I've come back from the regional education authority. They are tendering for two-wheeled balancing robots for school robotics classes, and need a small driven wheel with the motor inside its hub and its own angle feedback. Two go on each robot, and they need 5,000 wheels a year. It's a mid-priced product: the tender scores price, but also repair.

The robot weighs 0.8 kg, shared by both wheels. Any free play between motor and wheel makes it shake, and the wheel must roll by hand with the power off. They ask for 0.03 N m continuously, 0.075 N m for 5 seconds and 2,600 rpm unloaded at 12 V.

Their control board is settled. It has a three-phase driver giving 0.8 A continuously and 2 A briefly, with 10 W continuous for each wheel. It reads angle over I2C at 3.3 V, and wants steps of 0.2 degrees or finer, known at switch-on. Motor power uses a three-way plug and the sensor a latching four-way one, both at 1.25 mm pitch.

The unit bolts to a flat plate with four M2.5 clearance holes on a 19 mm circle. It may stand 40 mm out from the plate and weigh 100 g. The wheel turns in a 65 mm arch, and its axle must sit at least 25 mm above the floor.

Pupils will pull at the rim: allow 50 N sideways. Hitting a kerb at 1 m/s puts 150 N on the tread, anywhere across it. Rooms are dry but dusty, up to 30 °C. Tyres mustn't mark the floor and must change by hand; the motor must open with hand tools for cleaning.

On our side, we turn small metal parts and wind small motors. Moulds have to open and shut without slides, and bench assembly has no time for fitting shims.

**Design reasoning**

The 4 N of robot weight is nothing. What sizes this unit is a pupil's thumb, a kerb, and a balancing loop that can't stand free play.

**Wrapping the wheel round its motor**

A small fast motor with a gear is the first candidate. One degree of gear play moves a 57 mm tread by 28.5 × π/180 = 0.5 mm, and the robot would hunt across that gap. It would also resist rolling by hand. So I drive the wheel directly and look for torque in diameter.

An outer rotor gives that. My stator is 28 mm across, so the force acts at about 14 mm radius. Putting the same 6.5 mm depth of teeth and back iron outside the gap would bring it in to under 11 mm, and cost about a quarter of the lever.

A flat wheel bolted on in front of the motor would be easier to mould, but it shows why they ask for a motor inside the hub. A 16 mm tyre ahead of a 15 mm motor, with 15.2 mm for sensor and mounting, makes 46 mm against the 40 allowed. The middle of the tread would also sit 13.5 mm ahead of the front bearing's centre. I dish the web back over the motor instead, which brings the middle of the tread to 10.5 mm from the motor's rear face, 1 mm ahead of the front bearing's centre. A 57 mm tyre leaves 4 mm all round in the arch and puts the axle at 28.5 mm.

**A narrow window for the winding**

The speed target needs at least 2,600/12 = 217 rpm per volt. Continuous torque at 0.8 A allows at most 9.55 × 0.8/0.03 = 255. I aim for 220, with 54 turns of 0.24 mm wire on each of twelve teeth. That constant is an estimate until a stator is wound. It gives 0.043 N m per amp, so 0.03 N m takes 0.7 A and 0.075 N m takes 1.7 A.

Four coils of 0.36 ohm in each phase make 2.9 ohm between leads, and 0.7² × 2.9 = 1.4 W of loss with two phases carrying the current. I expect the motor to run about 35 K warm. At worst, with 2 A rms in all three phases, 3 × 2² × 1.44 = 17 W goes into 4.6 g of copper, which heats by about 10 K a second. Five seconds adds about 65 K, as hot copper resists more. Starting 48 K warm, after 0.8 A in a 30 °C room, that ends near 145 °C. The wire's limit is 155, too close to pass on an estimate, so the heat test must include it.

Fourteen magnets face the twelve teeth. Their cogging pulls come 84 times a turn and are weak, where nine teeth and twelve poles would give 36 stronger ones. The teeth are stamped from 0.35 mm electrical steel, twelve sheets to a core. The magnets sit in a turned steel ring with a 1.1 mm wall, which closes their flux, and an aluminium cap carries the ring.

**Holding a thumb and a kerb on a 5 mm shaft**

Two 5 × 13 × 4 mm bearings fit in the base, the front one in a tube inside the stator, with centres 7.5 mm apart. A 50 N pull at the rim's 25.3 mm radius is 1,265 N mm, or 170 N on each bearing. A kerb at the outer rib of the tread, 5.25 mm off its middle, gives 150 × 13.75/7.5 = 275 N on the front one. Their static rating is 430 N, so the worst margin is 1.6. The shaft sees 1,265/12.2 = 104 MPa in bending where it is solid, against 400 for cold-drawn stainless.

Shims are ruled out, so lengths set the preload. A brass spacer between the inner rings is 3.5 mm long and the base's shoulder between the outer rings is 2.7 mm. The 0.8 mm difference is the working height of a wave washer that presses the rear outer ring with 15 N. The front outer ring is bonded against the shoulder and locates the rotor; the rear one slides. One screwed holder at the shaft's rear end clamps both inner rings and the spacer against the cap. Unscrew it and the rotor slides out.

The base is turned from aluminium bar, with both seats bored in one chucking so that they line up.

**Plastic and rubber on a warm motor**

The wheel is ABS, moulded in two plates that part in the middle of the rim, so it needs no slides. Screws clamped straight on warm ABS would slacken as it creeps. Four knurled brass bushes are pressed into the hub, and the screws clamp brass on aluminium. Their flanges hold the wheel on.

The tyre is grey silicone, without the carbon black that marks floors. At 2,600 rpm its own spin asks for about 1,150 × 7.2² = 0.06 MPa of hoop stress. A 2.2% stretch at 2 MPa modulus supplies only about 0.045, so friction can't be trusted to drive it. Eight lugs in the rim's flutes take the torque, and lips on both sides keep it in place.

**Reading the angle behind the shaft**

Three Hall switches among the coils would give 42 steps a turn, or 8.6 degrees. A disc magnet on the shaft's end, facing a 12-bit chip, gives 0.09 degrees and knows its angle at switch-on. The holder that clamps the bearings carries the magnet, 0.8 mm from the chip. The holder is brass and the standoffs are non-magnetic stainless steel, so that they don't bend the field.

Four 7 mm standoffs carry the sensor board behind the motor. Four more clamp it and take the chassis screws, leaving 2.75 mm between the 4.25 mm sockets and the plate. The board has 0.15 mm of play round the studs, so I centre the chip before tightening.

**Leads and order of work**

All wires belong to the fixed side, so no slip ring is needed. The winding's six tails and the three phase leads are soldered to a thin ring board on the coils, from its open face, and tested before the stator goes on the base. A film in the base insulates the joints. The leads pass a 6 × 2.6 mm slot with bare contacts, because the 5.2 × 3.4 mm plug housing won't go through; it is pushed on last. The slot is potted to take their pull.

The front bearing follows, then the rotor in a guide, because the magnets snatch. Spacer, washer, rear bearing and holder go in from behind, then magnet, standoffs and board. The tyred wheel goes on with four screws. Bearings, magnets, washer, standoffs, connectors and screws are bought.

**Against the brief**

- Free rolling: no gear or brake holds the wheel, but cogging and bearing drag are to be measured. Play: the preload takes it out of the bearings, but the rear ring's sliding fit, with 0.01 mm of clearance, and the bushes' press fit in warm ABS are to be tested.
- 0.03 N m at 0.8 A, and 0.075 N m for 5 s at 2 A: to be tested. The estimated constant asks for 0.7 and 1.7 A.
- 2,600 rpm: to be tested. 220 × 12 = 2,640 leaves little for friction. Two turns fewer on each coil would give about 228 rpm per volt.
- 10 W: to be tested. The same estimate gives 12 × 0.7 = 8.4 W.
- Angle: met. The chip's step is 0.09 degrees, known at switch-on over I2C at 3.3 V. Accuracy depends on centring and is to be tested.
- Chassis holes and both plugs: met, with four M2.5 threads on 19 mm, and three ways and four latching ways at 1.25 mm.
- Length: met, 34.6 mm over the screw heads. Arch and axle height: met, 57 and 28.5 mm.
- Mass: about 77 g estimated, to be weighed.
- 50 N at the rim: bearings and shaft hold. The ABS spokes, about 3 mm wide, are to be tested.
- 150 N kerb: bearings and shaft hold, and by estimate the standoffs. Each bends by 150/4 × 7.6 = 285 N mm, and if its joint opened, the stud's 2 mm core would see about 360 MPa in bending alone, too much for brass. So all eight are stainless steel, tightened to 0.35 N m, which clamps each joint with about 0.35/(0.2 × 0.0025) = 700 N. The stud then pulls at about 206 MPa, against 400 for cold-drawn stainless. A standoff's end face, 4.4 mm across round a 2.9 mm countersink, needs 285/0.79 = 360 N to stay shut against the bending, and 150 × 23.4/19 = 185 N more as the whole unit tilts: 545 N. The chassis screws need the same 0.35 N m. To be tested with the spokes.
- Heat at 30 °C: to be tested. There is no thermal cut-out, so the driver must hold the current limits.
- Dust: to be tested. Only the bearings are shielded, and a 0.5 mm gap between base and rotor stays open. Opening for cleaning: met, with a spanner for the standoffs and a thin socket for the holder. The magnet turns with the holder, so the angle's zero must be set again afterwards.
- Tyre: met for changing by hand, with 11% stretch over the rim. Floor marking is to be tested. By the sums above the tyre lifts from the rim at top speed: its bed must shrink from 49.5 mm to 49 or less, for over 3% stretch, and then be tested.
- Assembly without shims: met. Moulds without slides: met for the wheel. The tyre must stretch 9% off its core and its 0.3 mm tread spring out of the plates, which needs a mould trial.
- 5,000 a year: the turned parts suit bar work, and the sheets and mouldings justify their tools. Price: not costed, and must be before the tender.
- Repair: tyre, wheel, sensor board and rear bearing change with hand tools. Base, stator and leads are bonded together, so they must be offered as one spare. The front bearing's compound is a grade that can be dismantled, but it holds about 900 N, so that spare should come with a bearing fitted.

design.py (build123d, millimetres) builds the pieces and their assembly, and ends with product, the parts list, where each made piece names the folder of its shop programs. Its other words: bodies: what moves as one, the first standing still; joins: how the copies of a body hold; joints: a tree, each at 0 in the pose drawn; flexible: thin and springy; rolls: how it runs on the floor; cables: drawn only; order: each copy with the way it comes from, and how far; show: about six seconds of the product at work; stands: false if it is held, hung or bolted down; mounted: what a wall, door or bench holds; along: threaded on before the wire is fixed; part_of: the larger machine; in_place: wound, tied or threaded where it sits; carries: the load of its use; yearly: how many are made in a year; spec: the ratings, loads, sizes and flows of such a product; drives: what moves each axis. Part 1 of 2:

FILE: design.py
"""Direct-drive robot wheel: a 12-tooth, 14-pole outer-rotor motor in a wheel, with an angle sensor behind it.

Pieces of the motor and the wheel are drawn about z, from the motor's rear face toward the wheel.
"""
import math

from build123d import *


ROLL = 15
LEAD_IN, EDGE_BREAK = 0.3, 0.2  # chamfers on bores, spigots and shaft ends, and on small bought parts
GLUE_PLAY = 0.04  # on the diameter of a glued seat
THREAD_D, THREAD_PITCH, THREAD_SINK = 2.5, 0.45, 0.2  # M2.5 in base, cap and standoffs, with countersunk mouths

# Tyre
TYRE_D, TYRE_W, TYRE_MID = 57, 16, 10.5  # over the tread blocks; width; middle plane
TYRE_OPENING_D, TYRE_SHOULDER, TYRE_EDGE = 45.5, 2.5, 0.5
TYRE_STRETCH = 1.1  # its bed is this much (2%) smaller than the rim; the outside has its fitted size
TREAD_COUNT, TREAD_H, TREAD_PHASE = 32, 0.3, 12
CRESCENT_R, CRESCENT_W = 4.6, 2  # each repeat is a crescent, cut across twice at each end
CRESCENT_SPANS = ((-61, -51), (-45, -35), (-29, 29), (35, 45), (51, 61))
SEAM_SPAN, SEAM_R = 10.5, 0.2  # fine rib along each side of the tread
STUD_D, STUD_BACK = 2.2, 2.8  # round stud in the hollow of each crescent

# Motor
MOTOR_D, MOTOR_L = 34.5, 15
MOUNT_PCD, MOUNT_COUNT, MOUNT_PHASE = 19, 4, 45  # 4 x M2.5 on 19: mounting pattern of 28-size gimbal motors

# Wheel
RIM_BORE_D, RIM_D, RIM_W, RIM_EDGE = 45, 50.6, 11, 0.6
FLUTE_TURN, FLUTE_R, FLUTE_DEPTH = 12, 3, 1.2  # a flute beside each spoke keys the tyre, whose grip fades at top speed
DRAFT = 1
WEB_T, HUB_T, WEB_ROOT, HUB_BLEND = 3.3, 2.5, 1, 8  # the web thins to its hub; blends at rim and hub
WEB_FLAT_R, WEB_KNEE, WEB_FOOT_Z = 11, (17.4, 12.6), 8.3  # the dished web's inner face
WINDOW_COUNT, WINDOW_D, WINDOW_PCD, WINDOW_PHASE = 8, 9.2, 32.5, -11
HUB_PCD, HUB_COUNT, HUB_HOLE_D = 16, 4, 4  # wheel screws
BUSH_BORE, BUSH_PRESS, BUSH_EDGE = 2.8, 0.04, 0.1  # knurled bushes take the screws' clamp, brass on aluminium, and drive the hub
FLANGE_D, FLANGE_T = 6, 0.5
PILOT_D, PILOT_H, PILOT_PLAY, PILOT_LEAD_IN = 9, 2.5, 0.15, 0.5  # centres the wheel on the cap
SCREW_L, SCREW_HEAD_D, SCREW_HEAD_H, SCREW_RIM, SCREW_FLAT_D = 6, 4.7, 1.4, 0.2, 1.9  # ISO 7380
SCREW_KEY, SCREW_KEY_DEPTH = 1.5, 1

# Bearings 695 ZZ (430 N static), 7.5 apart
# A thumb on the rim or a kerb puts 170 N on one, and 275 N if the kerb meets the edge of the tread.
# The magnet holder clamps both inner rings and their spacer against the cap. The front outer ring is bonded and locates
# the rotor both ways; the rear one slides, and the wave washer presses it with 15 N.
BEARING_BORE, BEARING_D, BEARING_W = 5, 13, 4
FRONT_SEAT_D, REAR_SEAT_D = BEARING_D + 0.02, BEARING_D + 0.01  # G7 for retaining compound, H7 to slide
JOURNAL_D = BEARING_BORE - 0.005  # g5: the rings slide on by hand and keep their radial play
INNER_RING_D, OUTER_RING_BORE, SHIELD_BORE, SHIELD_SINK = 7.6, 11.2, 8, 0.2
ABUTMENT_D = 7  # of the cap's boss, the spacer and the holder's nose, which touch the inner rings only
SPACER_BORE, SPACER_L = BEARING_BORE + 0.05, 3.5  # it is WAVE_H longer than the base's shoulder, which sets the preload
WAVE_BORE, WAVE_D, WAVE_T, WAVE_H, WAVE_FREE, WAVE_COUNT = 10, 12.6, 0.2, 0.8, 1.18, 3
FRONT_BEARING_Z = BEARING_W + SPACER_L  # the rear bearing is flush with the base
SHOULDER_Z = BEARING_W + WAVE_H

# Base
BASE_RIM_H, BASE_CHAMFER = 2.5, 0.5
TROUGH_D, TROUGH_Z = 32.2, 1.3  # room for the solder joints of the termination board
PAD_CORNER, PAD_Z = 2.5, 4  # square pad, rounded about each mounting thread
PAD_W = MOUNT_PCD / math.sqrt(2) + 2 * PAD_CORNER
SEAT_D = 16.2  # shoulder under the stator
TUBE_TOP = FRONT_BEARING_Z + BEARING_W
KEYWAY_D, KEY_R, KEY_PLAY = 2, 8.1, 0.1  # round-bottomed keyway and its axis
EXIT_L, EXIT_W = 6, 2.6  # slot for the phase leads, on +y

# Stator
STATOR_D, STATOR_BORE, STATOR_Z, BACK_IRON_D = 28, 15, 5.7, 17.6
SHEET_T, SHEET_COUNT, SHEET_CORNER = 0.35, 12, 0.2
TOOTH_COUNT, TOOTH_W, SHOE_X, SHOE_W = 12, 2.4, 13, 5.6
STACK_H = SHEET_T * SHEET_COUNT
COAT_T, COAT_BORE, COAT_D = 0.15, 16.6, 27.2
COIL_FROM, COIL_TO, COIL_BUILD, COIL_EDGE = 9, 12.8, 1, 0.4
COIL_TURNS, COIL_WIRE_D, COIL_OHMS = 54, 0.24, 0.36  # four nested layers of 14 and 13; 220 rpm a volt
PHASE_OHMS = COIL_OHMS * TOOTH_COUNT / 3

# Termination board, which lies on the coils and is soldered from its open rear face, and the film behind it
RING_D, RING_T, RING_PLAY = 30.6, 0.8, 0.4  # its square hole clears the base's pad by RING_PLAY
RING_Z = STATOR_Z - COAT_T - COIL_BUILD - RING_T
JOINT_R, LEAD_PITCH, LEAD_HOLE_D, TAIL_HOLE_D = 13.9, 1.6, 0.9, 0.6  # plated holes for the leads and the winding's six tails
START_TEETH, STAR_TEETH = (2, 4, 6), (7, 9, 11)  # the coils at which phases U, V and W begin and end
TAIL_TURN = -7  # from a tooth's middle to the hole of its tail, which leaves the coil's flank
LINER_BORE, LINER_D, LINER_T = 24.4, 31.8, 0.2

# Rotor
YOKE_Z, YOKE_TOP, YOKE_BORE = 3, 11.6, 32.3
POLE_COUNT, AIR_GAP = 14, 0.35
MAGNET_W, MAGNET_L, MAGNET_Z = 5.6, 5, 5.3
CAP_EDGE_Z, CAP_FACE_D = 12.4, 21.6
CAP_FLOOR_Z, CAP_LIP_Z, CAP_LIP_BORE = 12, 9.4, 30
NOTCH_W = MAGNET_W + 0.1  # the lip's notches space the magnets and take their torque
CAP_BORE, SHAFT_PRESS = 5.5, 0.02  # reamed H6; the ground journal passes through it freely
SHAFT_HEAD_D, SHAFT_HEAD_H, HEAD_BORE_D = 6.5, 1, 6.7
SHAFT_END_Z = 0.5  # the shaft ends inside the rear inner ring, so that the holder bears on the ring
MOUTH_D, MOUTH_DEPTH, MOUTH_PLAY = 3.4, 1.7, 0.03  # centres the holder
SHAFT_TAP_DEPTH, SHAFT_DRILL_DEPTH, DRILL_POINT = 7.2, 8.2, 140
SHAFT_TOP = MOTOR_L + PILOT_H

# Sensor magnet and holder
SENSOR_MAGNET_D, SENSOR_MAGNET_H = 6, 2.5
HOLDER_AF, HOLDER_NOSE, HOLDER_FLOOR, HOLDER_POCKET = 8, 0.4, 2, 1.5  # a hexagon for the spanner
STEM_D, STEM_PITCH, STEM_L, STEM_PILOT_L = 3, 0.5, 6.5, 1.7  # its M3 stem screws into the shaft
RELIEF_D, RELIEF_W = 2.3, 1
POCKET_D = SENSOR_MAGNET_D + 0.1  # the magnet is sold to 0.05

# Standoffs and sensor board
STANDOFF_L, STANDOFF_AF = 7, 4.5  # four behind the board and four on it
STANDOFF_STUD, STANDOFF_DEPTH = 4, 5
STANDOFF_TURNS = (5, 15, 10, 40)
BOARD_D, BOARD_T = 32, 1.2
SLOT_W, SLOT_TO = 2.8, 13.5  # the four used slots run out from the mounting circle
SPARE_SLOT_W, SPARE_SLOT_FROM, SPARE_SLOT_TO = 3, 9, 11.2
CLUSTER_TURN = 45  # of the capacitors and resistors in the middle
CHIP_L, CHIP_W, CHIP_H, CHIP_LIFT = 4.9, 3.9, 1.7, 0.15  # SOIC-8
CHIP_SPAN, CHIP_PITCH, CHIP_LEG_W, CHIP_LEG_T = 6, 1.27, 0.4, 0.2

# Sockets and plugs: JST GH, four ways, side entry
WAYS, WAY_PITCH, WAY_Z, WAY_HOLE = 4, 1.25, 1.4, 1
SOCKET_R, SOCKET_L, SOCKET_W, SOCKET_H = 10.3, 4.05, 8.25, 4.25  # SOCKET_R: from the axis to its back
SOCKET_BACK, SOCKET_WALL, SOCKET_NOTCH, SOCKET_CORE = 1, 0.45, 0.6, 1
PIN_W, PIN_T, PIN_L, TAIL_L = 0.25, 0.4, 2, 1
TAB_L, TAB_W, TAB_T = 2.4, 0.9, 0.2
PLUG_L, PLUG_W, PLUG_H, PLUG_PLAY = 5.7, 6.25, 2.3, 0.05
LATCH_W, LATCH_T, LATCH_Z, LATCH_ROOT, LATCH_GAP = 4.2, 0.4, 2.95, 0.8, 0.3
BARB_H, BARB_L, CATCH_L = 0.4, 1.4, 0.6
THUMB_W, THUMB_T = 5.2, 0.8
PHASE_PLUG_L, PHASE_PLUG_W, PHASE_PLUG_H, PHASE_PLUG_COLLAR, PHASE_PLUG_STEP = 7.5, 5.2, 3.4, 3, 0.3
KEY_GROOVE, PIN_ENTRY = 0.5, 0.7  # in the nose of the phase plug

# Leads
SENSOR_WIRE_D, PHASE_WIRE_D = 0.9, 1
SLEEVE_D, SLEEVE_BORE, SLEEVE_BEND, SLEEVE_RUN, SLEEVE_TURN = 1.5, 1.1, 4.5, 3.7, 19
POTTING_H = TROUGH_Z + LINER_T  # the sleeves run straight from the termination board to here
PHASE_LEAD_AT = ((1.4, -6.2, 2.2), (2.6, -6.2, 2.5), (3.9, -6.2, 2.7))
SENSOR_LEAD_AT = ((-29, -9.9, 19.6), (-39, -10.4, 15.6))  # two places along the twist of the four wires
SENSOR_LEAD_LAY = (((0.1, 1.5), (0.3, 0.3), (0.6, -0.9), (-0.9, -0.7)), ((0.8, 1.1), (0.5, -0.1), (-0.2, -1.1), (-1.2, 0.4)))
CROSSOVER_R = 8.5  # the links between opposite coils run round over the back iron

UP = (Align.CENTER, Align.CENTER, Align.MIN)
DOWN = (Align.CENTER, Align.CENTER, Align.MAX)
OUTWARD = (Align.MIN, Align.CENTER)


def polar(radius, angle):
    return radius * math.cos(math.radians(angle)), radius * math.sin(math.radians(angle))


def circle_at(part, d, z):
    """The circular edges of that diameter at that height."""
    return [e for e in part.edges().filter_by(GeomType.CIRCLE) if abs(e.radius - d / 2) < 1e-4 and abs(e.arc_center.Z - z) < 1e-4]


def row(count, pitch):
    return [(k - (count - 1) / 2) * pitch for k in range(count)]


# ---------------------------------------------------------------- tyre and wheel

def tread_repeat():
    """One crescent and its stud, standing on the crown at +x."""
    crown = TYRE_D / 2 - TREAD_H
    inner, outer = CRESCENT_R - CRESCENT_W / 2, CRESCENT_R + CRESCENT_W / 2
    with BuildPart() as blocks:
        with BuildSketch(Plane.YZ.offset(crown - 1)):
            for start, end in CRESCENT_SPANS:
                with BuildLine():
                    arcs = [CenterArc((-CRESCENT_R, 0), r, start, end - start) for r in (inner, outer)]
                    Line(arcs[0] @ 0, arcs[1] @ 0)
                    Line(arcs[0] @ 1, arcs[1] @ 1)
                make_face()
            with Locations((-STUD_BACK, 0)):
                Circle(STUD_D / 2)
        extrude(amount=2)
    return blocks.part


def flutes(d=RIM_D):
    """What is scooped from the rim and filled by the tyre's lugs, drafted both ways from the middle plane."""
    with BuildPart() as scoops:
        with PolarLocations(d / 2 - FLUTE_DEPTH + FLUTE_R, WINDOW_COUNT, FLUTE_TURN):
            Cone(FLUTE_R, FLUTE_R + math.tan(math.radians(DRAFT)) * RIM_W / 2, RIM_W / 2, align=UP)
        mirror(about=Plane.XY)
        Cylinder(d / 2 + FLUTE_DEPTH, TYRE_W, mode=Mode.INTERSECT)
    return scoops.part


def make_tyre():
    crown, opening, bed = TYRE_D / 2 - TREAD_H, TYRE_OPENING_D / 2, (RIM_D - TYRE_STRETCH) / 2
    repeat, lugs = tread_repeat(), flutes(2 * bed)
    with BuildPart() as tyre:
        with BuildSketch(Plane.XZ) as section:
            with Locations((opening, 0)):
                Rectangle(crown - opening, TYRE_W, align=OUTWARD)
                Rectangle(bed - opening, RIM_W, align=OUTWARD, mode=Mode.SUBTRACT)  # channel for the rim
            fillet(section.vertices().group_by(Axis.X)[-1], TYRE_SHOULDER)
            fillet([v for v in section.vertices() if abs(v.X - bed) < 1e-6], TYRE_EDGE)
            fillet([v for v in section.vertices().group_by(Axis.X)[0] if abs(v.Y) > RIM_W / 2 + 1], TYRE_EDGE)
            with Locations([(crown - SEAM_R / 4, z) for z in row(2, SEAM_SPAN)]):
                Circle(SEAM_R)
        revolve(axis=Axis.Z)
        add(lugs)
        with PolarLocations(0, TREAD_COUNT, TREAD_PHASE):
            add(repeat)
        Cylinder(TYRE_D / 2, 2 * TYRE_W, mode=Mode.INTERSECT)  # the blocks' tops follow the tread
    return tyre.part


def web_section():
    """Half section of the web: a flat hub, dished back to the middle of the rim."""
    flat, foot = (WEB_FLAT_R, MOTOR_L), (RIM_BORE_D / 2, WEB_FOOT_Z)
    dish = Edge.make_three_point_arc(flat, WEB_KNEE, foot)
    top = MOTOR_L + HUB_T
    with BuildSketch() as section:
        with Locations(dish.arc_center):
            Circle(dish.radius + WEB_T)
        Rectangle(2 * WEB_FLAT_R, 2 * top)
        with Locations((0, TYRE_MID - RIM_W / 2)):
            Rectangle(RIM_BORE_D / 2 + 1, top - TYRE_MID + RIM_W / 2, align=(Align.MIN, Align.MIN), mode=Mode.INTERSECT)
        with BuildLine():
            Polyline(foot, (foot[0] + 1, foot[1]), (foot[0] + 1, 0), (0, 0), (0, MOTOR_L), flat)
            ThreePointArc(flat, WEB_KNEE, foot)
        make_face(mode=Mode.SUBTRACT)
    return section.sketch


def wheel_section():
    lean = math.tan(math.radians(DRAFT)) * RIM_W / 2
    bore, rim, half = RIM_BORE_D / 2 - lean / 2, RIM_D / 2, RIM_W / 2
    with BuildSketch() as section:
        with Locations((0, TYRE_MID)):
            Polygon((bore, 0), (bore + lean, -half), (rim - lean, -half), (rim, 0), (rim - lean, half), (bore + lean, half), align=None)
        fillet([v for v in section.vertices() if abs(v.X - rim + lean) < 1e-6], RIM_EDGE)
        add(web_section())
        fillet([v for v in section.vertices() if bore < v.X < bore + 0.9 * lean and abs(v.Y - TYRE_MID) > 0.5], WEB_ROOT)
        fillet([v for v in section.vertices() if v.X > 1 and abs(v.Y - MOTOR_L - HUB_T) < 1e-6], HUB_BLEND)
        fillet([v for v in section.vertices() if v.X > 1 and abs(v.Y - MOTOR_L) < 1e-6], WEB_ROOT)
    return Plane.XZ * section.sketch


def hub_lead_ins():
    """The chamfered mouths of the bushes' holes."""
    with BuildPart() as mouths:
        with Locations((0, 0, MOTOR_L + HUB_T - LEAD_IN)):
            with PolarLocations(HUB_PCD / 2, HUB_COUNT):
                Cone(HUB_HOLE_D / 2, HUB_HOLE_D / 2 + 2 * LEAD_IN, 2 * LEAD_IN, align=UP)
    return mouths.part


def make_wheel():
    lean, seat = math.tan(math.radians(DRAFT)), (PILOT_D + PILOT_PLAY) / 2
    scoops, mouths = flutes(), hub_lead_ins()
    with BuildPart() as wheel:
        revolve(wheel_section(), Axis.Z)
        add(mouths, mode=Mode.SUBTRACT)
        with Locations((0, 0, TYRE_MID)):
            add(scoops, mode=Mode.SUBTRACT)
        with Locations((0, 0, MOTOR_L)):  # the windows widen toward the motor
            with PolarLocations(WINDOW_PCD / 2, WINDOW_COUNT, 180 / WINDOW_COUNT):
                Cone(WINDOW_D / 2 + lean * RIM_W, WINDOW_D / 2 - lean * RIM_W, 2 * RIM_W, mode=Mode.SUBTRACT)
            Hole(seat)
            with PolarLocations(HUB_PCD / 2, HUB_COUNT):
                Hole(HUB_HOLE_D / 2)
        chamfer(circle_at(wheel, 2 * seat, MOTOR_L), PILOT_LEAD_IN)
    return wheel.part


def make_hub_bush():
    with BuildPart() as bush:
        Cylinder((HUB_HOLE_D + BUSH_PRESS) / 2, HUB_T, align=UP)  # knurled
        with Locations((0, 0, HUB_T)):
            Cylinder(FLANGE_D / 2, FLANGE_T, align=UP)
        Hole(BUSH_BORE / 2)
        chamfer(circle_at(bush, HUB_HOLE_D + BUSH_PRESS, 0), BUSH_EDGE)
    return bush.part


def make_wheel_screw():
    with BuildPart() as screw:
        with BuildSketch(Plane.XZ):
            with BuildLine():
                rim, crown = (SCREW_HEAD_D / 2, SCREW_RIM), (SCREW_FLAT_D / 2, SCREW_HEAD_H)
                Polyline(crown, (0, SCREW_HEAD_H), (0, -SCREW_L), (THREAD_D / 2 - LEAD_IN, -SCREW_L), (THREAD_D / 2, LEAD_IN - SCREW_L), (THREAD_D / 2, 0), (rim[0], 0), rim)
                RadiusArc(rim, crown, -SCREW_HEAD_D / 2)
            make_face()
        revolve(axis=Axis.Z)
        with BuildSketch(Plane.XY.offset(SCREW_HEAD_H)):
            RegularPolygon(SCREW_KEY / 2, 6, major_radius=False)
        extrude(amount=-SCREW_KEY_DEPTH, mode=Mode.SUBTRACT)
    return screw.part


# ---------------------------------------------------------------- fixed side of the motor

def exit_slot():
    with BuildSketch() as slot:
        with Locations((0, JOINT_R)):
            SlotOverall(EXIT_L, EXIT_W)
    return slot.sketch


def make_base():
    tube_d = STATOR_BORE - GLUE_PLAY
    with BuildPart() as base:
        Cylinder(MOTOR_D / 2, BASE_RIM_H, align=UP)
        with Locations((0, 0, TROUGH_Z)):
            Cylinder(TROUGH_D / 2, BASE_RIM_H, align=UP, mode=Mode.SUBTRACT)
        with BuildSketch():
            RectangleRounded(PAD_W, PAD_W, PAD_CORNER)
        extrude(amount=PAD_Z)
        for d, top in ((SEAT_D, STATOR_Z), (tube_d, TUBE_TOP)):
            Cylinder(d / 2, top, align=UP)
        Hole(OUTER_RING_BORE / 2)  # the shoulder bears on the outer rings only
        Cylinder(REAR_SEAT_D / 2, SHOULDER_Z, align=UP, mode=Mode.SUBTRACT)
        with Locations((0, 0, FRONT_BEARING_Z)):
            Cylinder(FRONT_SEAT_D / 2, BEARING_W, align=UP, mode=Mode.SUBTRACT)
        with PolarLocations(MOUNT_PCD / 2, MOUNT_COUNT, MOUNT_PHASE):
            Hole(THREAD_D / 2)
        chamfer(circle_at(base, MOTOR_D, 0), BASE_CHAMFER)
        chamfer(circle_at(base, REAR_SEAT_D, 0) + circle_at(base, FRONT_SEAT_D, TUBE_TOP) + circle_at(base, tube_d, TUBE_TOP), LEAD_IN)
        chamfer(circle_at(base, THREAD_D, 0), THREAD_SINK)
        with Locations((KEY_R, 0, STATOR_Z)):
            Cylinder(KEYWAY_D / 2, TUBE_TOP, align=UP, mode=Mode.SUBTRACT)
        extrude(exit_slot(), amount=TROUGH_Z, mode=Mode.SUBTRACT)
    return base.part


def stator_outline(grow=0.0):
    """Back iron, teeth and shoes, with a skin of grow in the slots."""
    with BuildSketch() as outline:
        Circle(BACK_IRON_D / 2 + grow)
        with PolarLocations(0, TOOTH_COUNT):
            Rectangle(STATOR_D / 2, TOOTH_W + 2 * grow, align=OUTWARD)
        with PolarLocations(SHOE_X - grow, TOOTH_COUNT):
            Rectangle(STATOR_D / 2, SHOE_W + 2 * grow, align=OUTWARD)
        Circle(STATOR_D / 2, mode=Mode.INTERSECT)
        fillet([v for v in outline.vertices() if abs(v.Y) > 1e-6], SHEET_CORNER)
    return outline.sketch


def make_stator_sheet():
    with BuildPart() as sheet:
        with BuildSketch():
            add(stator_outline())
            Circle(STATOR_BORE / 2, mode=Mode.SUBTRACT)
            with Locations((KEY_R, 0)):
                Circle((KEYWAY_D - KEY_PLAY) / 2)  # key
        extrude(amount=SHEET_T)
    return sheet.part


def make_core_insulation():
    """Epoxy skin on the end faces and in the slots; bore, seat and pole faces stay bare."""
    with BuildPart() as coat:
        with BuildSketch(Plane.XY.offset(-COAT_T)):
            add(stator_outline(COAT_T))
            Circle(COAT_D / 2, mode=Mode.INTERSECT)
            Circle(COAT_BORE / 2, mode=Mode.SUBTRACT)
        extrude(amount=STACK_H + 2 * COAT_T)
        extrude(stator_outline(), amount=STACK_H, mode=Mode.SUBTRACT)
    return coat.part


def make_coil():
    wide, high = TOOTH_W + 2 * COAT_T, STACK_H + 2 * COAT_T
    with BuildPart() as coil:
        with BuildSketch(Plane.YZ.offset(COIL_FROM)):
            RectangleRounded(wide + 2 * COIL_BUILD, high + 2 * COIL_BUILD, COIL_BUILD)
        extrude(amount=COIL_TO - COIL_FROM)
        fillet([e for face in coil.faces().filter_by(Axis.X) for e in face.edges()], COIL_EDGE)
        Box(STATOR_D, wide, high, mode=Mode.SUBTRACT)
    return coil.part


def make_insulating_washer():
    with BuildPart() as washer:
        with BuildSketch():
            Circle(LINER_D / 2)
            Circle(LINER_BORE / 2, mode=Mode.SUBTRACT)
            Rectangle(EXIT_L, LINER_D, align=(Align.CENTER, Align.MIN), mode=Mode.SUBTRACT)  # open over the leads
        extrude(amount=LINER_T)
    return washer.part


LEAD_HOLES = [(x, JOINT_R) for x in row(3, LEAD_PITCH)]
TAIL_HOLES = {n: polar(JOINT_R, n * 360 / TOOTH_COUNT + TAIL_TURN) for n in START_TEETH + STAR_TEETH}


def make_termination_board():
    with BuildPart() as board:
        with BuildSketch():
            Circle(RING_D / 2)
            RectangleRounded(PAD_W + 2 * RING_PLAY, PAD_W + 2 * RING_PLAY, PAD_CORNER + RING_PLAY, mode=Mode.SUBTRACT)
            with Locations(LEAD_HOLES):
                Circle(LEAD_HOLE_D / 2, mode=Mode.SUBTRACT)
            with Locations(*TAIL_HOLES.values()):
                Circle(TAIL_HOLE_D / 2, mode=Mode.SUBTRACT)
        extrude(amount=RING_T)
    return board.part


def make_lead_sleeve(bore=SLEEVE_BORE):
    """Straight from the termination board to z = 0, then rearward and round toward +y."""
    with BuildPart() as sleeve:
        with BuildSketch() as section:
            Circle(SLEEVE_D / 2)
            if bore:
                Circle(bore / 2, mode=Mode.SUBTRACT)
        revolve(axis=Axis((0, SLEEVE_BEND, 0), (1, 0, 0)), revolution_arc=90)
        extrude(sleeve.faces().filter_by(Axis.Y)[0], amount=SLEEVE_RUN)
        extrude(section.sketch, amount=RING_Z - POTTING_H)
    return sleeve.part


SLEEVE_PLACES = [Pos(*hole, POTTING_H) * Rot(0, 0, SLEEVE_TURN) for hole in LEAD_HOLES]


def make_lead_potting():
    """Adhesive that fills the slot and takes the pull of the leads."""
    lead = make_lead_sleeve(bore=0)
    with BuildPart() as potting:
        extrude(exit_slot(), amount=POTTING_H)
        with Locations(SLEEVE_PLACES):
            add(lead, mode=Mode.SUBTRACT)
    return potting.part


def make_bearing_outer():
    with BuildPart() as ring:
        Cylinder(BEARING_D / 2, BEARING_W, align=UP)
        chamfer(ring.edges().filter_by(GeomType.CIRCLE), EDGE_BREAK)
        Hole(SHIELD_BORE / 2)
        with Locations((0, 0, 0), (0, 0, BEARING_W)):
            Cylinder(OUTER_RING_BORE / 2, 2 * SHIELD_SINK, mode=Mode.SUBTRACT)
    return ring.part


# ---------------------------------------------------------------- rotor

def make_bearing_inner():
    with BuildPart() as ring:
        Cylinder(INNER_RING_D / 2, BEARING_W, align=UP)
        Hole(BEARING_BORE / 2)
        chamfer(circle_at(ring, BEARING_BORE, 0) + circle_at(ring, BEARING_BORE, BEARING_W), EDGE_BREAK)
    return ring.part


def make_bearing_spacer():
    with BuildPart() as spacer:
        Cylinder(ABUTMENT_D / 2, SPACER_L, align=UP)
        Hole(SPACER_BORE / 2)
        chamfer(circle_at(spacer, SPACER_BORE, 0) + circle_at(spacer, SPACER_BORE, SPACER_L), EDGE_BREAK)
    return spacer.part


def make_rotor_cap():
    spigot_d, seat_z = YOKE_BORE - GLUE_PLAY, MAGNET_Z + MAGNET_L
    with BuildPart() as cap:
        with BuildSketch(Plane.XZ):
            Polygon((0, TUBE_TOP), (ABUTMENT_D / 2, TUBE_TOP), (ABUTMENT_D / 2, CAP_FLOOR_Z), (CAP_LIP_BORE / 2, CAP_FLOOR_Z),
                    (CAP_LIP_BORE / 2, CAP_LIP_Z), (spigot_d / 2, CAP_LIP_Z), (spigot_d / 2, YOKE_TOP), (MOTOR_D / 2, YOKE_TOP),
                    (MOTOR_D / 2, CAP_EDGE_Z), (CAP_FACE_D / 2, MOTOR_L), (PILOT_D / 2, MOTOR_L), (PILOT_D / 2, SHAFT_TOP), (0, SHAFT_TOP), align=None)
        revolve(axis=Axis.Z)
        with Locations((0, 0, SHAFT_TOP)):
            CounterBoreHole(CAP_BORE / 2, HEAD_BORE_D / 2, SHAFT_HEAD_H)
            with PolarLocations(HUB_PCD / 2, HUB_COUNT):
                Hole(THREAD_D / 2)
        chamfer(circle_at(cap, PILOT_D, SHAFT_TOP) + circle_at(cap, spigot_d, CAP_LIP_Z) + circle_at(cap, CAP_BORE, SHAFT_TOP - SHAFT_HEAD_H), LEAD_IN)
        chamfer(circle_at(cap, THREAD_D, MOTOR_L), THREAD_SINK)
        with BuildSketch(Plane.XY.offset(seat_z)):
            with PolarLocations(CAP_LIP_BORE / 2, POLE_COUNT):
                Rectangle(2 * (MOTOR_D - CAP_LIP_BORE), NOTCH_W)
        extrude(amount=CAP_LIP_Z - seat_z, mode=Mode.SUBTRACT)
    return cap.part


def make_rotor_yoke():
    with BuildPart() as yoke:
        with Locations((0, 0, YOKE_Z)):
            Cylinder(MOTOR_D / 2, YOKE_TOP - YOKE_Z, align=UP)
        Hole(YOKE_BORE / 2)
        chamfer(circle_at(yoke, YOKE_BORE, YOKE_TOP) + circle_at(yoke, YOKE_BORE, YOKE_Z), LEAD_IN)
    return yoke.part


def make_drive_magnet():
    with BuildPart() as magnet:
        with BuildSketch():
            Circle((YOKE_BORE - GLUE_PLAY) / 2)
            Circle(STATOR_D / 2 + AIR_GAP, mode=Mode.SUBTRACT)
            Rectangle(YOKE_BORE, MAGNET_W, align=OUTWARD, mode=Mode.INTERSECT)
        extrude(amount=MAGNET_L)
    return magnet.part


def make_shaft():
    journal, seat, head_z = JOURNAL_D / 2, (CAP_BORE + SHAFT_PRESS) / 2, SHAFT_TOP - SHAFT_HEAD_H
    core = (STEM_D - STEM_PITCH) / 2
    with BuildPart() as shaft:
        with BuildSketch(Plane.XZ):
            Polygon((0, SHAFT_END_Z), (journal, SHAFT_END_Z), (journal, CAP_FLOOR_Z), (seat, CAP_FLOOR_Z + LEAD_IN), (seat, head_z),
                    (SHAFT_HEAD_D / 2, head_z), (SHAFT_HEAD_D / 2, SHAFT_TOP), (0, SHAFT_TOP), align=None)
        revolve(axis=Axis.Z)
        with Locations((0, 0, SHAFT_END_Z)):
            for radius, depth in ((MOUTH_D / 2, MOUTH_DEPTH), (STEM_D / 2, SHAFT_TAP_DEPTH), (core, SHAFT_DRILL_DEPTH)):
                Cylinder(radius, depth, align=UP, mode=Mode.SUBTRACT)
            with Locations((0, 0, SHAFT_DRILL_DEPTH)):
                Cone(core, 0, core / math.tan(math.radians(DRILL_POINT / 2)), align=UP, mode=Mode.SUBTRACT)
        chamfer(circle_at(shaft, SHAFT_HEAD_D, SHAFT_TOP) + circle_at(shaft, JOURNAL_D, SHAFT_END_Z), LEAD_IN)
        chamfer(circle_at(shaft, MOUTH_D, SHAFT_END_Z), EDGE_BREAK)
    return shaft.part


def make_wave_washer():
    def wave(radius):
        rise = (WAVE_H - WAVE_T) / 2
        return Edge.make_spline([(*polar(radius, a), rise + rise * math.cos(math.radians(WAVE_COUNT * a))) for a in range(0, 360, 10)], periodic=True)

    with BuildPart() as washer:
        underside = Face.make_surface_from_curves(wave(WAVE_BORE / 2), wave(WAVE_D / 2))
        extrude(underside, amount=WAVE_T, dir=(0, 0, 1))
    return washer.part


# ---------------------------------------------------------------- angle sensor; z runs toward the chassis

def make_magnet_holder():
    top = HOLDER_FLOOR + HOLDER_POCKET
    with BuildPart() as holder:
        with BuildSketch(Plane.XY.offset(HOLDER_NOSE)):
            RegularPolygon(HOLDER_AF / 2, 6, major_radius=False)
        extrude(amount=top - HOLDER_NOSE)
        Cylinder(ABUTMENT_D / 2, HOLDER_NOSE, align=UP)
        Cylinder((MOUTH_D - MOUTH_PLAY) / 2, STEM_PILOT_L, align=DOWN)
        Cylinder(RELIEF_D / 2, STEM_L, align=DOWN)
        with Locations((0, 0, -STEM_L)):
            Cylinder(STEM_D / 2, STEM_L - STEM_PILOT_L - RELIEF_W, align=UP)
        with Locations((0, 0, top)):
            Hole(POCKET_D / 2, HOLDER_POCKET)
        chamfer(circle_at(holder, POCKET_D, top) + circle_at(holder, STEM_D, -STEM_L), LEAD_IN)
        chamfer(circle_at(holder, MOUTH_D - MOUTH_PLAY, -STEM_PILOT_L), EDGE_BREAK)
    return holder.part


def make_sensor_magnet():
    with BuildPart() as magnet:
        Cylinder(SENSOR_MAGNET_D / 2, SENSOR_MAGNET_H, align=UP)
        chamfer(magnet.edges().filter_by(GeomType.CIRCLE), EDGE_BREAK)
    return magnet.part


def make_standoff():
    with BuildPart() as standoff:
        Cylinder(0.59 * STANDOFF_AF, STANDOFF_L, align=UP)
        chamfer(standoff.edges().filter_by(GeomType.CIRCLE), 0.1 * STANDOFF_AF)  # turned ends cut the corners
        with BuildSketch():
            RegularPolygon(STANDOFF_AF / 2, 6, major_radius=False)
        extrude(amount=STANDOFF_L, mode=Mode.INTERSECT)
        with Locations((0, 0, STANDOFF_L)):
            CounterSinkHole(THREAD_D / 2, THREAD_D / 2 + THREAD_SINK, STANDOFF_DEPTH, 90)
        Cylinder(THREAD_D / 2, STANDOFF_STUD, align=DOWN)
        chamfer(circle_at(standoff, THREAD_D, -STANDOFF_STUD), LEAD_IN)
    return standoff.part


def board_slots():
    """Width, inner centre and outer centre of each radial slot."""
    used = [(SLOT_W, MOUNT_PCD / 2, SLOT_TO, MOUNT_PHASE + 360 / MOUNT_COUNT * k) for k in range(MOUNT_COUNT)]
    spare = [(SPARE_SLOT_W, SPARE_SLOT_FROM, SPARE_SLOT_TO, angle) for angle in (90, 270)]
    return [(w, polar(a, angle), polar(b, angle)) for w, a, b, angle in used + spare]


def make_sensor_board():
    with BuildPart() as board:
        with BuildSketch():
            Circle(BOARD_D / 2)
            for width, inner, outer in board_slots():
                SlotCenterPoint((Vector(inner) + Vector(outer)) / 2, outer, width, mode=Mode.SUBTRACT)
        extrude(amount=BOARD_T)
    return board.part


def make_angle_chip():
    knee, toe, hip = CHIP_W / 2 + CHIP_LEG_T, CHIP_SPAN / 2, CHIP_H / 2
    with BuildPart() as chip:
        with Locations((0, 0, CHIP_LIFT)):
            Box(CHIP_W, CHIP_L, CHIP_H - CHIP_LIFT, align=UP)
        chamfer(chip.edges().group_by(Axis.Z)[-1], EDGE_BREAK)
        for y in row(4, CHIP_PITCH):
            with BuildSketch(Plane.XZ.offset(y)):
                Polygon((0, hip), (knee, hip), (knee, 0), (toe, 0), (toe, CHIP_LEG_T), (knee + CHIP_LEG_T, CHIP_LEG_T),
                        (knee + CHIP_LEG_T, hip + CHIP_LEG_T), (0, hip + CHIP_LEG_T), align=None)
                mirror(about=Plane.YZ)
            extrude(amount=CHIP_LEG_W / 2, both=True)
    return chip.part


def make_socket_contact():
    """Solder tail, upright and blade; the socket's back is x = 0 and its mouth looks along +x."""
    low, high, tip = WAY_Z - PIN_T / 2, WAY_Z + PIN_T / 2, SOCKET_BACK + PIN_L
    with BuildPart() as contact:
        with BuildSketch(Plane.XZ):
            Polygon((-TAIL_L, 0), (0, 0), (0, low), (tip, low), (tip, high), (-PIN_T, high), (-PIN_T, PIN_T), (-TAIL_L, PIN_T), align=None)
        extrude(amount=PIN_W / 2, both=True)
    return contact.part


def make_socket_tab():
    with BuildPart() as tab:
        with BuildSketch(Plane.YZ):
            Polygon((0, 0), (TAB_W, 0), (TAB_W, TAB_T), (TAB_T, TAB_T), (TAB_T, WAY_Z), (0, WAY_Z), align=None)
        extrude(amount=TAB_L / 2, both=True)
    return tab.part


def make_socket():
    roof, along = SOCKET_H - SOCKET_WALL, (Align.MIN, Align.CENTER, Align.MIN)
    with BuildPart() as socket:
        Box(SOCKET_L, SOCKET_W, SOCKET_H, align=along)
        with Locations((0, -SOCKET_W / 2), (0, SOCKET_W / 2)):
            Box(SOCKET_NOTCH, 2 * SOCKET_NOTCH, SOCKET_H, align=along, mode=Mode.SUBTRACT)
        with Locations((SOCKET_BACK, 0, SOCKET_WALL)):
            Box(SOCKET_L, PLUG_W + 2 * PLUG_PLAY, PLUG_H + PLUG_PLAY, align=along, mode=Mode.SUBTRACT)
            Box(SOCKET_L, LATCH_W + 2 * PLUG_PLAY, roof - BARB_H - SOCKET_WALL, align=along, mode=Mode.SUBTRACT)
            Box(SOCKET_L - SOCKET_BACK - CATCH_L, LATCH_W + 2 * PLUG_PLAY, roof - SOCKET_WALL, align=along, mode=Mode.SUBTRACT)  # behind the catch
        with Locations([(SOCKET_L - SOCKET_CORE, y, roof - BARB_H) for y in row(2, PLUG_W)]):
            Box(SOCKET_CORE, SOCKET_CORE, BARB_H, align=along, mode=Mode.SUBTRACT)  # cored corners
        with Locations([(0, y, WAY_Z) for y in row(WAYS, WAY_PITCH)]):
            Box(2 * SOCKET_BACK, PIN_W, PIN_T, mode=Mode.SUBTRACT)
    return socket.part


def make_sensor_plug():
    """Its nose is x = 0 and its wires leave along +x; the latch is rooted at the wire end."""
    z, mouth, along = LATCH_Z - SOCKET_WALL, SOCKET_L - SOCKET_BACK, (Align.MIN, Align.CENTER, Align.MIN)
    barb, root, deck = mouth - CATCH_L - PLUG_PLAY, PLUG_L - LATCH_ROOT, PLUG_H - BARB_H
    with BuildPart() as plug:
        Box(PLUG_L, PLUG_W, PLUG_H, align=along)
        with Locations((0, 0, deck)):
            Box(root, LATCH_W + 2 * LATCH_GAP, BARB_H, align=along, mode=Mode.SUBTRACT)  # room for the latch to give
        with BuildSketch(Plane.XZ):
            Polygon((PLUG_L, deck), (PLUG_L, z + LATCH_T), (barb, z + LATCH_T), (barb, z + LATCH_T + BARB_H), (barb - BARB_L, z + LATCH_T / 2),
                    (barb - BARB_L, z), (root, z), (root, deck), align=None)
        extrude(amount=LATCH_W / 2, both=True)
        with Locations((mouth + LATCH_GAP, 0, z + LATCH_T)):
            Box(PLUG_L - mouth - LATCH_GAP, THUMB_W, THUMB_T, align=along)
        with Locations([(0, y, WAY_Z - SOCKET_WALL) for y in row(WAYS, WAY_PITCH)]):
            Box(2 * PLUG_L, WAY_HOLE, WAY_HOLE, mode=Mode.SUBTRACT)
    return plug.part


def make_phase_plug():
    """Its wires enter at x = 0; two grooves along the nose key it."""
    along = (Align.MIN, Align.CENTER, Align.MIN)
    with BuildPart() as plug:
        Box(PHASE_PLUG_COLLAR, PHASE_PLUG_W, PHASE_PLUG_H, align=along)
        Box(PHASE_PLUG_L, PHASE_PLUG_W - 2 * PHASE_PLUG_STEP, PHASE_PLUG_H - PHASE_PLUG_STEP, align=along)
        with Locations([(PHASE_PLUG_COLLAR, y, 0) for y in row(2, 2 * WAY_PITCH)]):
            Box(PHASE_PLUG_L, KEY_GROOVE, KEY_GROOVE, align=along, mode=Mode.SUBTRACT)
        with Locations([(0, y, PHASE_PLUG_H / 2) for y in row(3, WAY_PITCH)]):
            Box(2 * PHASE_PLUG_COLLAR, SLEEVE_BORE, SLEEVE_BORE, mode=Mode.SUBTRACT)
        with Locations([(PHASE_PLUG_L, y, PHASE_PLUG_H / 2) for y in row(3, WAY_PITCH)]):
            Box(2 * PIN_L, PIN_ENTRY, PIN_ENTRY, mode=Mode.SUBTRACT)
    return plug.part

# ---------------------------------------------------------------- places

AXIS_Z = TYRE_D / 2
MOTOR = Pos(0, 0, AXIS_Z) * Rot(0, -ROLL, 0) * Rot(-90, 0, 0)  # z toward the wheel
REAR = MOTOR * Rot(180, 0, 0)  # z toward the chassis
ROTOR = MOTOR * Rot(0, 0, WINDOW_PHASE - 180 / WINDOW_COUNT)
BOARD = REAR * Pos(0, 0, STANDOFF_L)
MOUNTS = list(PolarLocations(MOUNT_PCD / 2, MOUNT_COUNT, MOUNT_PHASE, rotate=False))
HUB_HOLES = list(PolarLocations(HUB_PCD / 2, HUB_COUNT))
SOCKETS = [BOARD * Rot(0, 0, turn) * Pos(SOCKET_R, 0, BOARD_T) for turn in (180, 0)]  # I2C port, then output and programming port
TABS = [Pos(SOCKET_L - TAB_L / 2, 0) * Rot(0, 0, turn) * Pos(0, SOCKET_W / 2) for turn in (0, 180)]
SENSOR_PLUG = SOCKETS[0] * Pos(SOCKET_BACK, 0, SOCKET_WALL)
HOST_PLUG = Pos(-76, -20, 0) * Rot(0, 0, 20)
PHASE_PLUG_AT, PHASE_PLUG_HEADING, PHASE_PLUG_TWIST = (4.5, -20.5), -92, 45
PHASE_PLUG = (Pos(*PHASE_PLUG_AT, polar(PHASE_PLUG_W / 2, PHASE_PLUG_TWIST)[1]) * Rot(0, 0, PHASE_PLUG_HEADING)
              * Rot(PHASE_PLUG_TWIST, 0, 0))

if __name__ == "__main__":
    sheet, coil, magnet, standoff, sleeve = make_stator_sheet(), make_coil(), make_drive_magnet(), make_standoff(), make_lead_sleeve()
    outer, inner, bush, screw = make_bearing_outer(), make_bearing_inner(), make_hub_bush(), make_wheel_screw()
    socket, contact, tab, plug = make_socket(), make_socket_contact(), make_socket_tab(), make_sensor_plug()
    assembly = Compound(children=[
        MOTOR * make_base(),  # Base-1
        MOTOR * Pos(0, 0, TROUGH_Z) * make_insulating_washer(),  # Insulating washer-1
        MOTOR * Pos(0, 0, RING_Z) * make_termination_board(),  # Termination board-1
        *[MOTOR * place * sleeve for place in SLEEVE_PLACES],  # Lead sleeve
        MOTOR * make_lead_potting(),  # Lead potting-1
        *[MOTOR * Pos(0, 0, STATOR_Z + k * SHEET_T) * sheet for k in range(SHEET_COUNT)],  # Stator sheet
        MOTOR * Pos(0, 0, STATOR_Z) * make_core_insulation(),  # Core insulation-1
        *[MOTOR * Pos(0, 0, STATOR_Z + STACK_H / 2) * place * coil for place in PolarLocations(0, TOOTH_COUNT, 360 / TOOTH_COUNT)],  # Stator coil
        *[MOTOR * Pos(0, 0, z) * outer for z in (0, FRONT_BEARING_Z)],  # Bearing outer ring
        *[MOTOR * Pos(0, 0, z) * inner for z in (0, FRONT_BEARING_Z)],  # Bearing inner ring
        ROTOR * make_rotor_cap(),  # Rotor cap-1
        ROTOR * make_shaft(),  # Shaft-1
        ROTOR * make_rotor_yoke(),  # Rotor yoke-1
        *[ROTOR * Pos(0, 0, MAGNET_Z) * place * magnet for place in PolarLocations(0, POLE_COUNT)],  # Rotor magnet
        MOTOR * Pos(0, 0, BEARING_W) * make_wave_washer(),  # Wave washer-1
        ROTOR * Pos(0, 0, BEARING_W) * make_bearing_spacer(),  # Bearing spacer-1
        REAR * make_magnet_holder(),  # Magnet holder-1
        REAR * Pos(0, 0, HOLDER_FLOOR) * make_sensor_magnet(),  # Sensor magnet-1
        *[REAR * place * standoff for place in MOUNTS],  # Standoff
        BOARD * make_sensor_board(),  # Sensor board-1
        BOARD * Rot(180, 0, 0) * make_angle_chip(),  # Angle sensor chip-1
        *[place * socket for place in SOCKETS],  # Socket
        *[place * Pos(0, y) * contact for place in SOCKETS for y in row(WAYS, WAY_PITCH)],  # Socket contact
        *[place * side * tab for place in SOCKETS for side in TABS],  # Socket tab
        *[BOARD * Pos(0, 0, BOARD_T) * place * Rot(0, 0, turn) * standoff for place, turn in zip(MOUNTS, STANDOFF_TURNS)],  # Standoff
        ROTOR * make_wheel(),  # Wheel-1
        ROTOR * Pos(0, 0, TYRE_MID) * make_tyre(),  # Tyre-1
        *[ROTOR * Pos(0, 0, MOTOR_L) * place * bush for place in HUB_HOLES],  # Hub bush
        *[ROTOR * Pos(0, 0, MOTOR_L + HUB_T + FLANGE_T) * place * screw for place in HUB_HOLES],  # Wheel screw
        *[place * plug for place in (SENSOR_PLUG, HOST_PLUG)],  # Sensor plug
        PHASE_PLUG * make_phase_plug(),  # Phase plug-1
    ])


# ---------------------------------------------------------------- wiring

def point(place, at, way):
    """A point of a cable, with its direction, given in the coordinates of place."""
    here, ahead = (place * Pos(*at)).position, (place * Pos(Vector(at) + Vector(way).normalized())).position
    return ["stator", [round(v, 3) for v in here], [round(v, 3) for v in ahead - here]]


def phase_lead(k, finish):
    """From the termination board, in whose plated hole its stripped end is soldered, to the plug."""
    sleeve, across = MOTOR * SLEEVE_PLACES[k], row(3, WAY_PITCH)[k]
    through = [point(sleeve, (0, 0, RING_Z - POTTING_H), (0, 0, -1))]
    through += [point(sleeve * Pos(0, SLEEVE_BEND) * Rot(turn, 0, 0), (0, -SLEEVE_BEND, 0), (0, 0, -1)) for turn in (0, 45, 90)]
    through += [point(sleeve, (0, SLEEVE_BEND + SLEEVE_RUN, -SLEEVE_BEND), (0, 1, 0))]
    through += [point(Pos(*PHASE_LEAD_AT[k]), (0, 0, 0), (0, -1, -0.35))]
    through += [point(PHASE_PLUG, (x, across, PHASE_PLUG_H / 2), (1, 0, 0)) for x in (-1, PHASE_PLUG_COLLAR)]
    return {"d": PHASE_WIRE_D, "finish": finish, "through": through}


def sensor_lead(k, finish):
    across, z = row(WAYS, WAY_PITCH)[k], WAY_Z - SOCKET_WALL
    through = [point(SENSOR_PLUG, (x, across, z), (1, 0, 0)) for x in (PIN_L, PLUG_L + 1)]
    through += [point(Pos(*at), (0, *lay[k]), (-1, 0, -0.42)) for at, lay in zip(SENSOR_LEAD_AT, SENSOR_LEAD_LAY)]
    through += [point(HOST_PLUG, (x, -across, z), (-1, 0, 0)) for x in (PLUG_L + 1, PIN_L)]
    return {"d": SENSOR_WIRE_D, "finish": finish, "through": through}


def on_tooth(n):
    """The frame of coil n, with z = 0 in the middle of the stack."""
    return MOTOR * Pos(0, 0, STATOR_Z + STACK_H / 2) * Rot(0, 0, n * 360 / TOOTH_COUNT)


def phase_winding(k):
    """The ends and links of one phase: start, two neighbours, across to the opposite two, star point.

    From coil 1 the teeth run U u v V W w u U V v w W, where a small letter is wound the other way.
    """
    first, last, end_z = START_TEETH[k], STAR_TEETH[k], STACK_H / 2 + COAT_T + COIL_BUILD / 2
    tail_z, cross_z = STACK_H / 2 + COAT_T + COIL_WIRE_D, end_z + 1.25 * COIL_WIRE_D * (k - 1)

    def tail(n):
        return [point(on_tooth(n), (COIL_TO, -TOOTH_W / 2 - COIL_BUILD / 2, -tail_z), (1, 0, 0)), *[point(MOTOR, (*TAIL_HOLES[n], z), (0, 0, -1)) for z in (RING_Z + RING_T, RING_Z)]]

    def link(n):
        return [point(on_tooth(n), (COIL_FROM, 0, -end_z), (-1, 3, 0)), point(on_tooth(n + 1), (COIL_FROM, 0, -end_z), (1, 3, 0))]

    crossover = [point(on_tooth(first - 1), (COIL_FROM, 0, cross_z), (-1, -1, 0))]
    crossover += [point(on_tooth(first - n), (CROSSOVER_R, 0, cross_z), (0, -1, 0)) for n in (1.6, 2.5, 3.5, 4.5, 5.4)]
    crossover += [point(on_tooth(last + 1), (COIL_FROM, 0, cross_z), (1, -1, 0))]
    runs = (tail(first), link(first - 1), crossover, link(last), tail(last))
    return [{"d": COIL_WIRE_D, "finish": "copper", "through": run} for run in runs]


def copies(name, count, first=1):
    return [f"{name}-{k}" for k in range(first, first + count)]


def tapped(places, start, end):
    return [{"male": False, "d": THREAD_D, "pitch": THREAD_PITCH, "from": [*(p * Pos(0, 0, start)).position], "to": [*(p * Pos(0, 0, end)).position]} for p in places]


def stem_thread(male, start, end):
    return [{"male": male, "d": STEM_D, "pitch": STEM_PITCH, "from": [0, 0, start], "to": [0, 0, end]}]


SHEETS, COILS, MAGNETS = copies("Stator sheet", SHEET_COUNT), copies("Stator coil", TOOTH_COUNT), copies("Rotor magnet", POLE_COUNT)
SLEEVES, BUSHES, SCREWS = copies("Lead sleeve", 3), copies("Hub bush", HUB_COUNT), copies("Wheel screw", HUB_COUNT)
INNER_STANDOFFS, OUTER_STANDOFFS = copies("Standoff", MOUNT_COUNT), copies("Standoff", MOUNT_COUNT, MOUNT_COUNT + 1)
SOCKET_METAL = [copies("Socket contact", WAYS, 1 + WAYS * k) + copies("Socket tab", 2, 1 + 2 * k) for k in range(2)]
FRONT, BACK = [0, 1, 0], [0, -1, 0]
SOCKET_NAME = "side-entry socket JST SM04B-GHS-TB, 4 ways, 1.25 pitch, 1 A"

product = {
    "name": "Direct-drive robot wheel module",
    "yearly": 5000,
    "part_of": "two-wheeled balancing robot",
    "stands": False,
    "mounted": OUTER_STANDOFFS,
    "pieces": {
        "Tyre": {"folder": "tyre", "material": "silicone", "finish": "#9694b4 rubber"},
        "Wheel": {"folder": "wheel", "material": "ABS", "finish": "#8583a3 plastic"},
        "Base": {"folder": "base", "material": "aluminium 6061-T6", "finish": "black anodised", "threads": tapped(MOUNTS, 0, PAD_Z)},
        "Rotor cap": {"folder": "rotor_cap", "material": "aluminium 6061-T6", "finish": "black anodised",
                      "threads": tapped(HUB_HOLES, MOTOR_L, CAP_FLOOR_Z)},
        "Rotor yoke": {"folder": "rotor_yoke", "material": "mild steel S235", "finish": "black paint"},
        "Shaft": {"folder": "shaft", "material": "stainless steel 303", "finish": "stainless steel",
                  "threads": stem_thread(False, SHAFT_END_Z + MOUTH_DEPTH, SHAFT_END_Z + SHAFT_TAP_DEPTH)},
        "Bearing spacer": {"folder": "bearing_spacer", "material": "brass C360", "finish": "brass"},
        "Magnet holder": {"folder": "magnet_holder", "material": "brass C360", "finish": "brass", "threads": stem_thread(True, -STEM_PILOT_L - RELIEF_W, -STEM_L)},
        "Hub bush": {"folder": "hub_bush", "material": "brass C360", "finish": "brass"},
        "Stator sheet": {"folder": "stator_sheet", "material": "electrical steel M270-35A", "finish": "steel"},
        "Insulating washer": {"folder": "insulating_washer", "material": "PET", "finish": "white plastic"},
        "Termination board": {"folder": "termination_board", "material": "FR4", "finish": "green plastic"},
        "Sensor board": {"folder": "sensor_board", "material": "FR4", "finish": "#1d4585 plastic"},
        "Core insulation": {"bought": f"insulating epoxy resin, {COAT_T} coat", "material": "epoxy", "finish": "#2f8a5a plastic", "grams": 0.2},
        "Stator coil": {"bought": f"enamelled copper wire {COIL_WIRE_D}, class 155, {COIL_TURNS} turns, {COIL_OHMS} ohm, 0.8 A", "material": "copper", "finish": "copper", "grams": 0.38},
        "Rotor magnet": {"bought": f"arc magnet {MAGNET_W} x {MAGNET_L} x 1.8, neodymium N38H, poles in turn", "material": "neodymium", "finish": "nickel", "grams": 0.38},
        "Sensor magnet": {"bought": f"disc magnet {SENSOR_MAGNET_D} x {SENSOR_MAGNET_H}, neodymium, magnetised across", "material": "neodymium", "finish": "nickel", "grams": 0.53},
        "Bearing outer ring": {"bought": "BEARING 695"},
        "Bearing inner ring": {"bought": "BEARING 695"},
        "Wave washer": {"bought": f"wave spring washer for bearing 695, {WAVE_D} x {WAVE_BORE} x {WAVE_T}, free height {WAVE_FREE}, 15 N", "material": "spring steel", "finish": "bright steel", "grams": 0.07, "flexible": True},
        "Standoff": {"bought": f"male-female hexagon standoff M2.5 x {STANDOFF_L} + {STANDOFF_STUD}, {STANDOFF_AF} across flats, cold-drawn non-magnetic stainless steel", "material": "stainless steel 303", "finish": "stainless steel", "grams": 0.93,
                     "threads": [{"male": True, "d": THREAD_D, "pitch": THREAD_PITCH, "from": [0, 0, 0], "to": [0, 0, -STANDOFF_STUD]},
                                 *tapped([Pos()], STANDOFF_L, STANDOFF_L - STANDOFF_DEPTH)]},
        "Wheel screw": {"bought": f"ISO7380 M2.5x{SCREW_L}"},  # 0.3 N m on the bush; locked by a nylon patch, as liquid locker cracks ABS
        "Angle sensor chip": {"bought": "magnetic angle sensor AS5600, 12 bit, SOIC-8, 3.3 V", "material": "epoxy", "finish": "black plastic", "grams": 0.08},
        "Socket": {"bought": SOCKET_NAME, "material": "PA6", "finish": "#e4dce0 plastic", "grams": 0.12},  # PA9T
        "Socket contact": {"bought": SOCKET_NAME, "material": "phosphor bronze", "finish": "tin", "grams": 0.005},
        "Socket tab": {"bought": SOCKET_NAME, "material": "brass", "finish": "tin", "grams": 0.01},
        "Sensor plug": {"bought": "latching plug JST GHR-04V-S with crimp contacts, 4 ways, 1 A", "material": "PA6", "finish": "white plastic", "grams": 0.12},  # PBT
        "Phase plug": {"bought": "keyed plug with crimp contacts, 3 ways, 1.25 pitch, 2.5 A", "material": "PA6", "finish": "white plastic", "grams": 0.15},
        "Lead sleeve": {"bought": f"heat-shrink sleeve {SLEEVE_D} x 13", "material": "rubber", "finish": "black rubber", "grams": 0.01},
        "Lead potting": {"bought": "black potting resin", "material": "epoxy", "finish": "black plastic", "grams": 0.02},
    },
    "bodies": {
        "stator": ["Base-1"],
        "wheel": ["Rotor cap-1", "Shaft-1", "Rotor yoke-1", *MAGNETS, *copies("Bearing inner ring", 2), "Bearing spacer-1",
                  "Magnet holder-1", "Sensor magnet-1", "Wheel-1", "Tyre-1", *BUSHES, *SCREWS],
    },
    "joins": [
        ["Insulating washer-1", "Base-1", "glue"],
        ["Lead potting-1", "Base-1", "glue"],
        *[[sleeve_copy, "Lead potting-1", "glue"] for sleeve_copy in SLEEVES],
        *[[upper, lower, "glue"] for lower, upper in zip(SHEETS, SHEETS[1:])],
        [SHEETS[0], "Base-1", "glue"],  # every sheet is keyed and glued on the tube
        ["Core insulation-1", SHEETS[-1], "glue"],  # a coat fused on the whole stack
        *[[coil_copy, "Core insulation-1", "glue"] for coil_copy in COILS],  # wound tight and varnished
        *[["Termination board-1", coil_copy, "glue"] for coil_copy in COILS],  # its bare side on the coils' ends
        ["Bearing outer ring-2", "Base-1", "glue"],  # retaining compound of a grade that can be dismantled: 900 N, against 50
        ["Shaft-1", "Rotor cap-1", "press"],
        ["Rotor yoke-1", "Rotor cap-1", "glue"],
        *[[magnet_copy, "Rotor yoke-1", "glue"] for magnet_copy in MAGNETS],
        ["Sensor magnet-1", "Magnet holder-1", "glue"],
        ["Angle sensor chip-1", "Sensor board-1", "solder"],
        *[[metal, "Sensor board-1", "solder"] for unit in SOCKET_METAL for metal in unit],
        ["Sensor plug-1", "Socket-1", "snap"],
        *[[bush_copy, "Wheel-1", "press"] for bush_copy in BUSHES],
        ["Tyre-1", "Wheel-1", "press"],  # stretched over the rim, between its lips and with its lugs in the flutes
    ],
    "joints": [{"name": "spin", "type": "hinge", "on": "stator", "moves": "wheel", "at": [0, TYRE_MID, AXIS_Z], "axis": FRONT}],
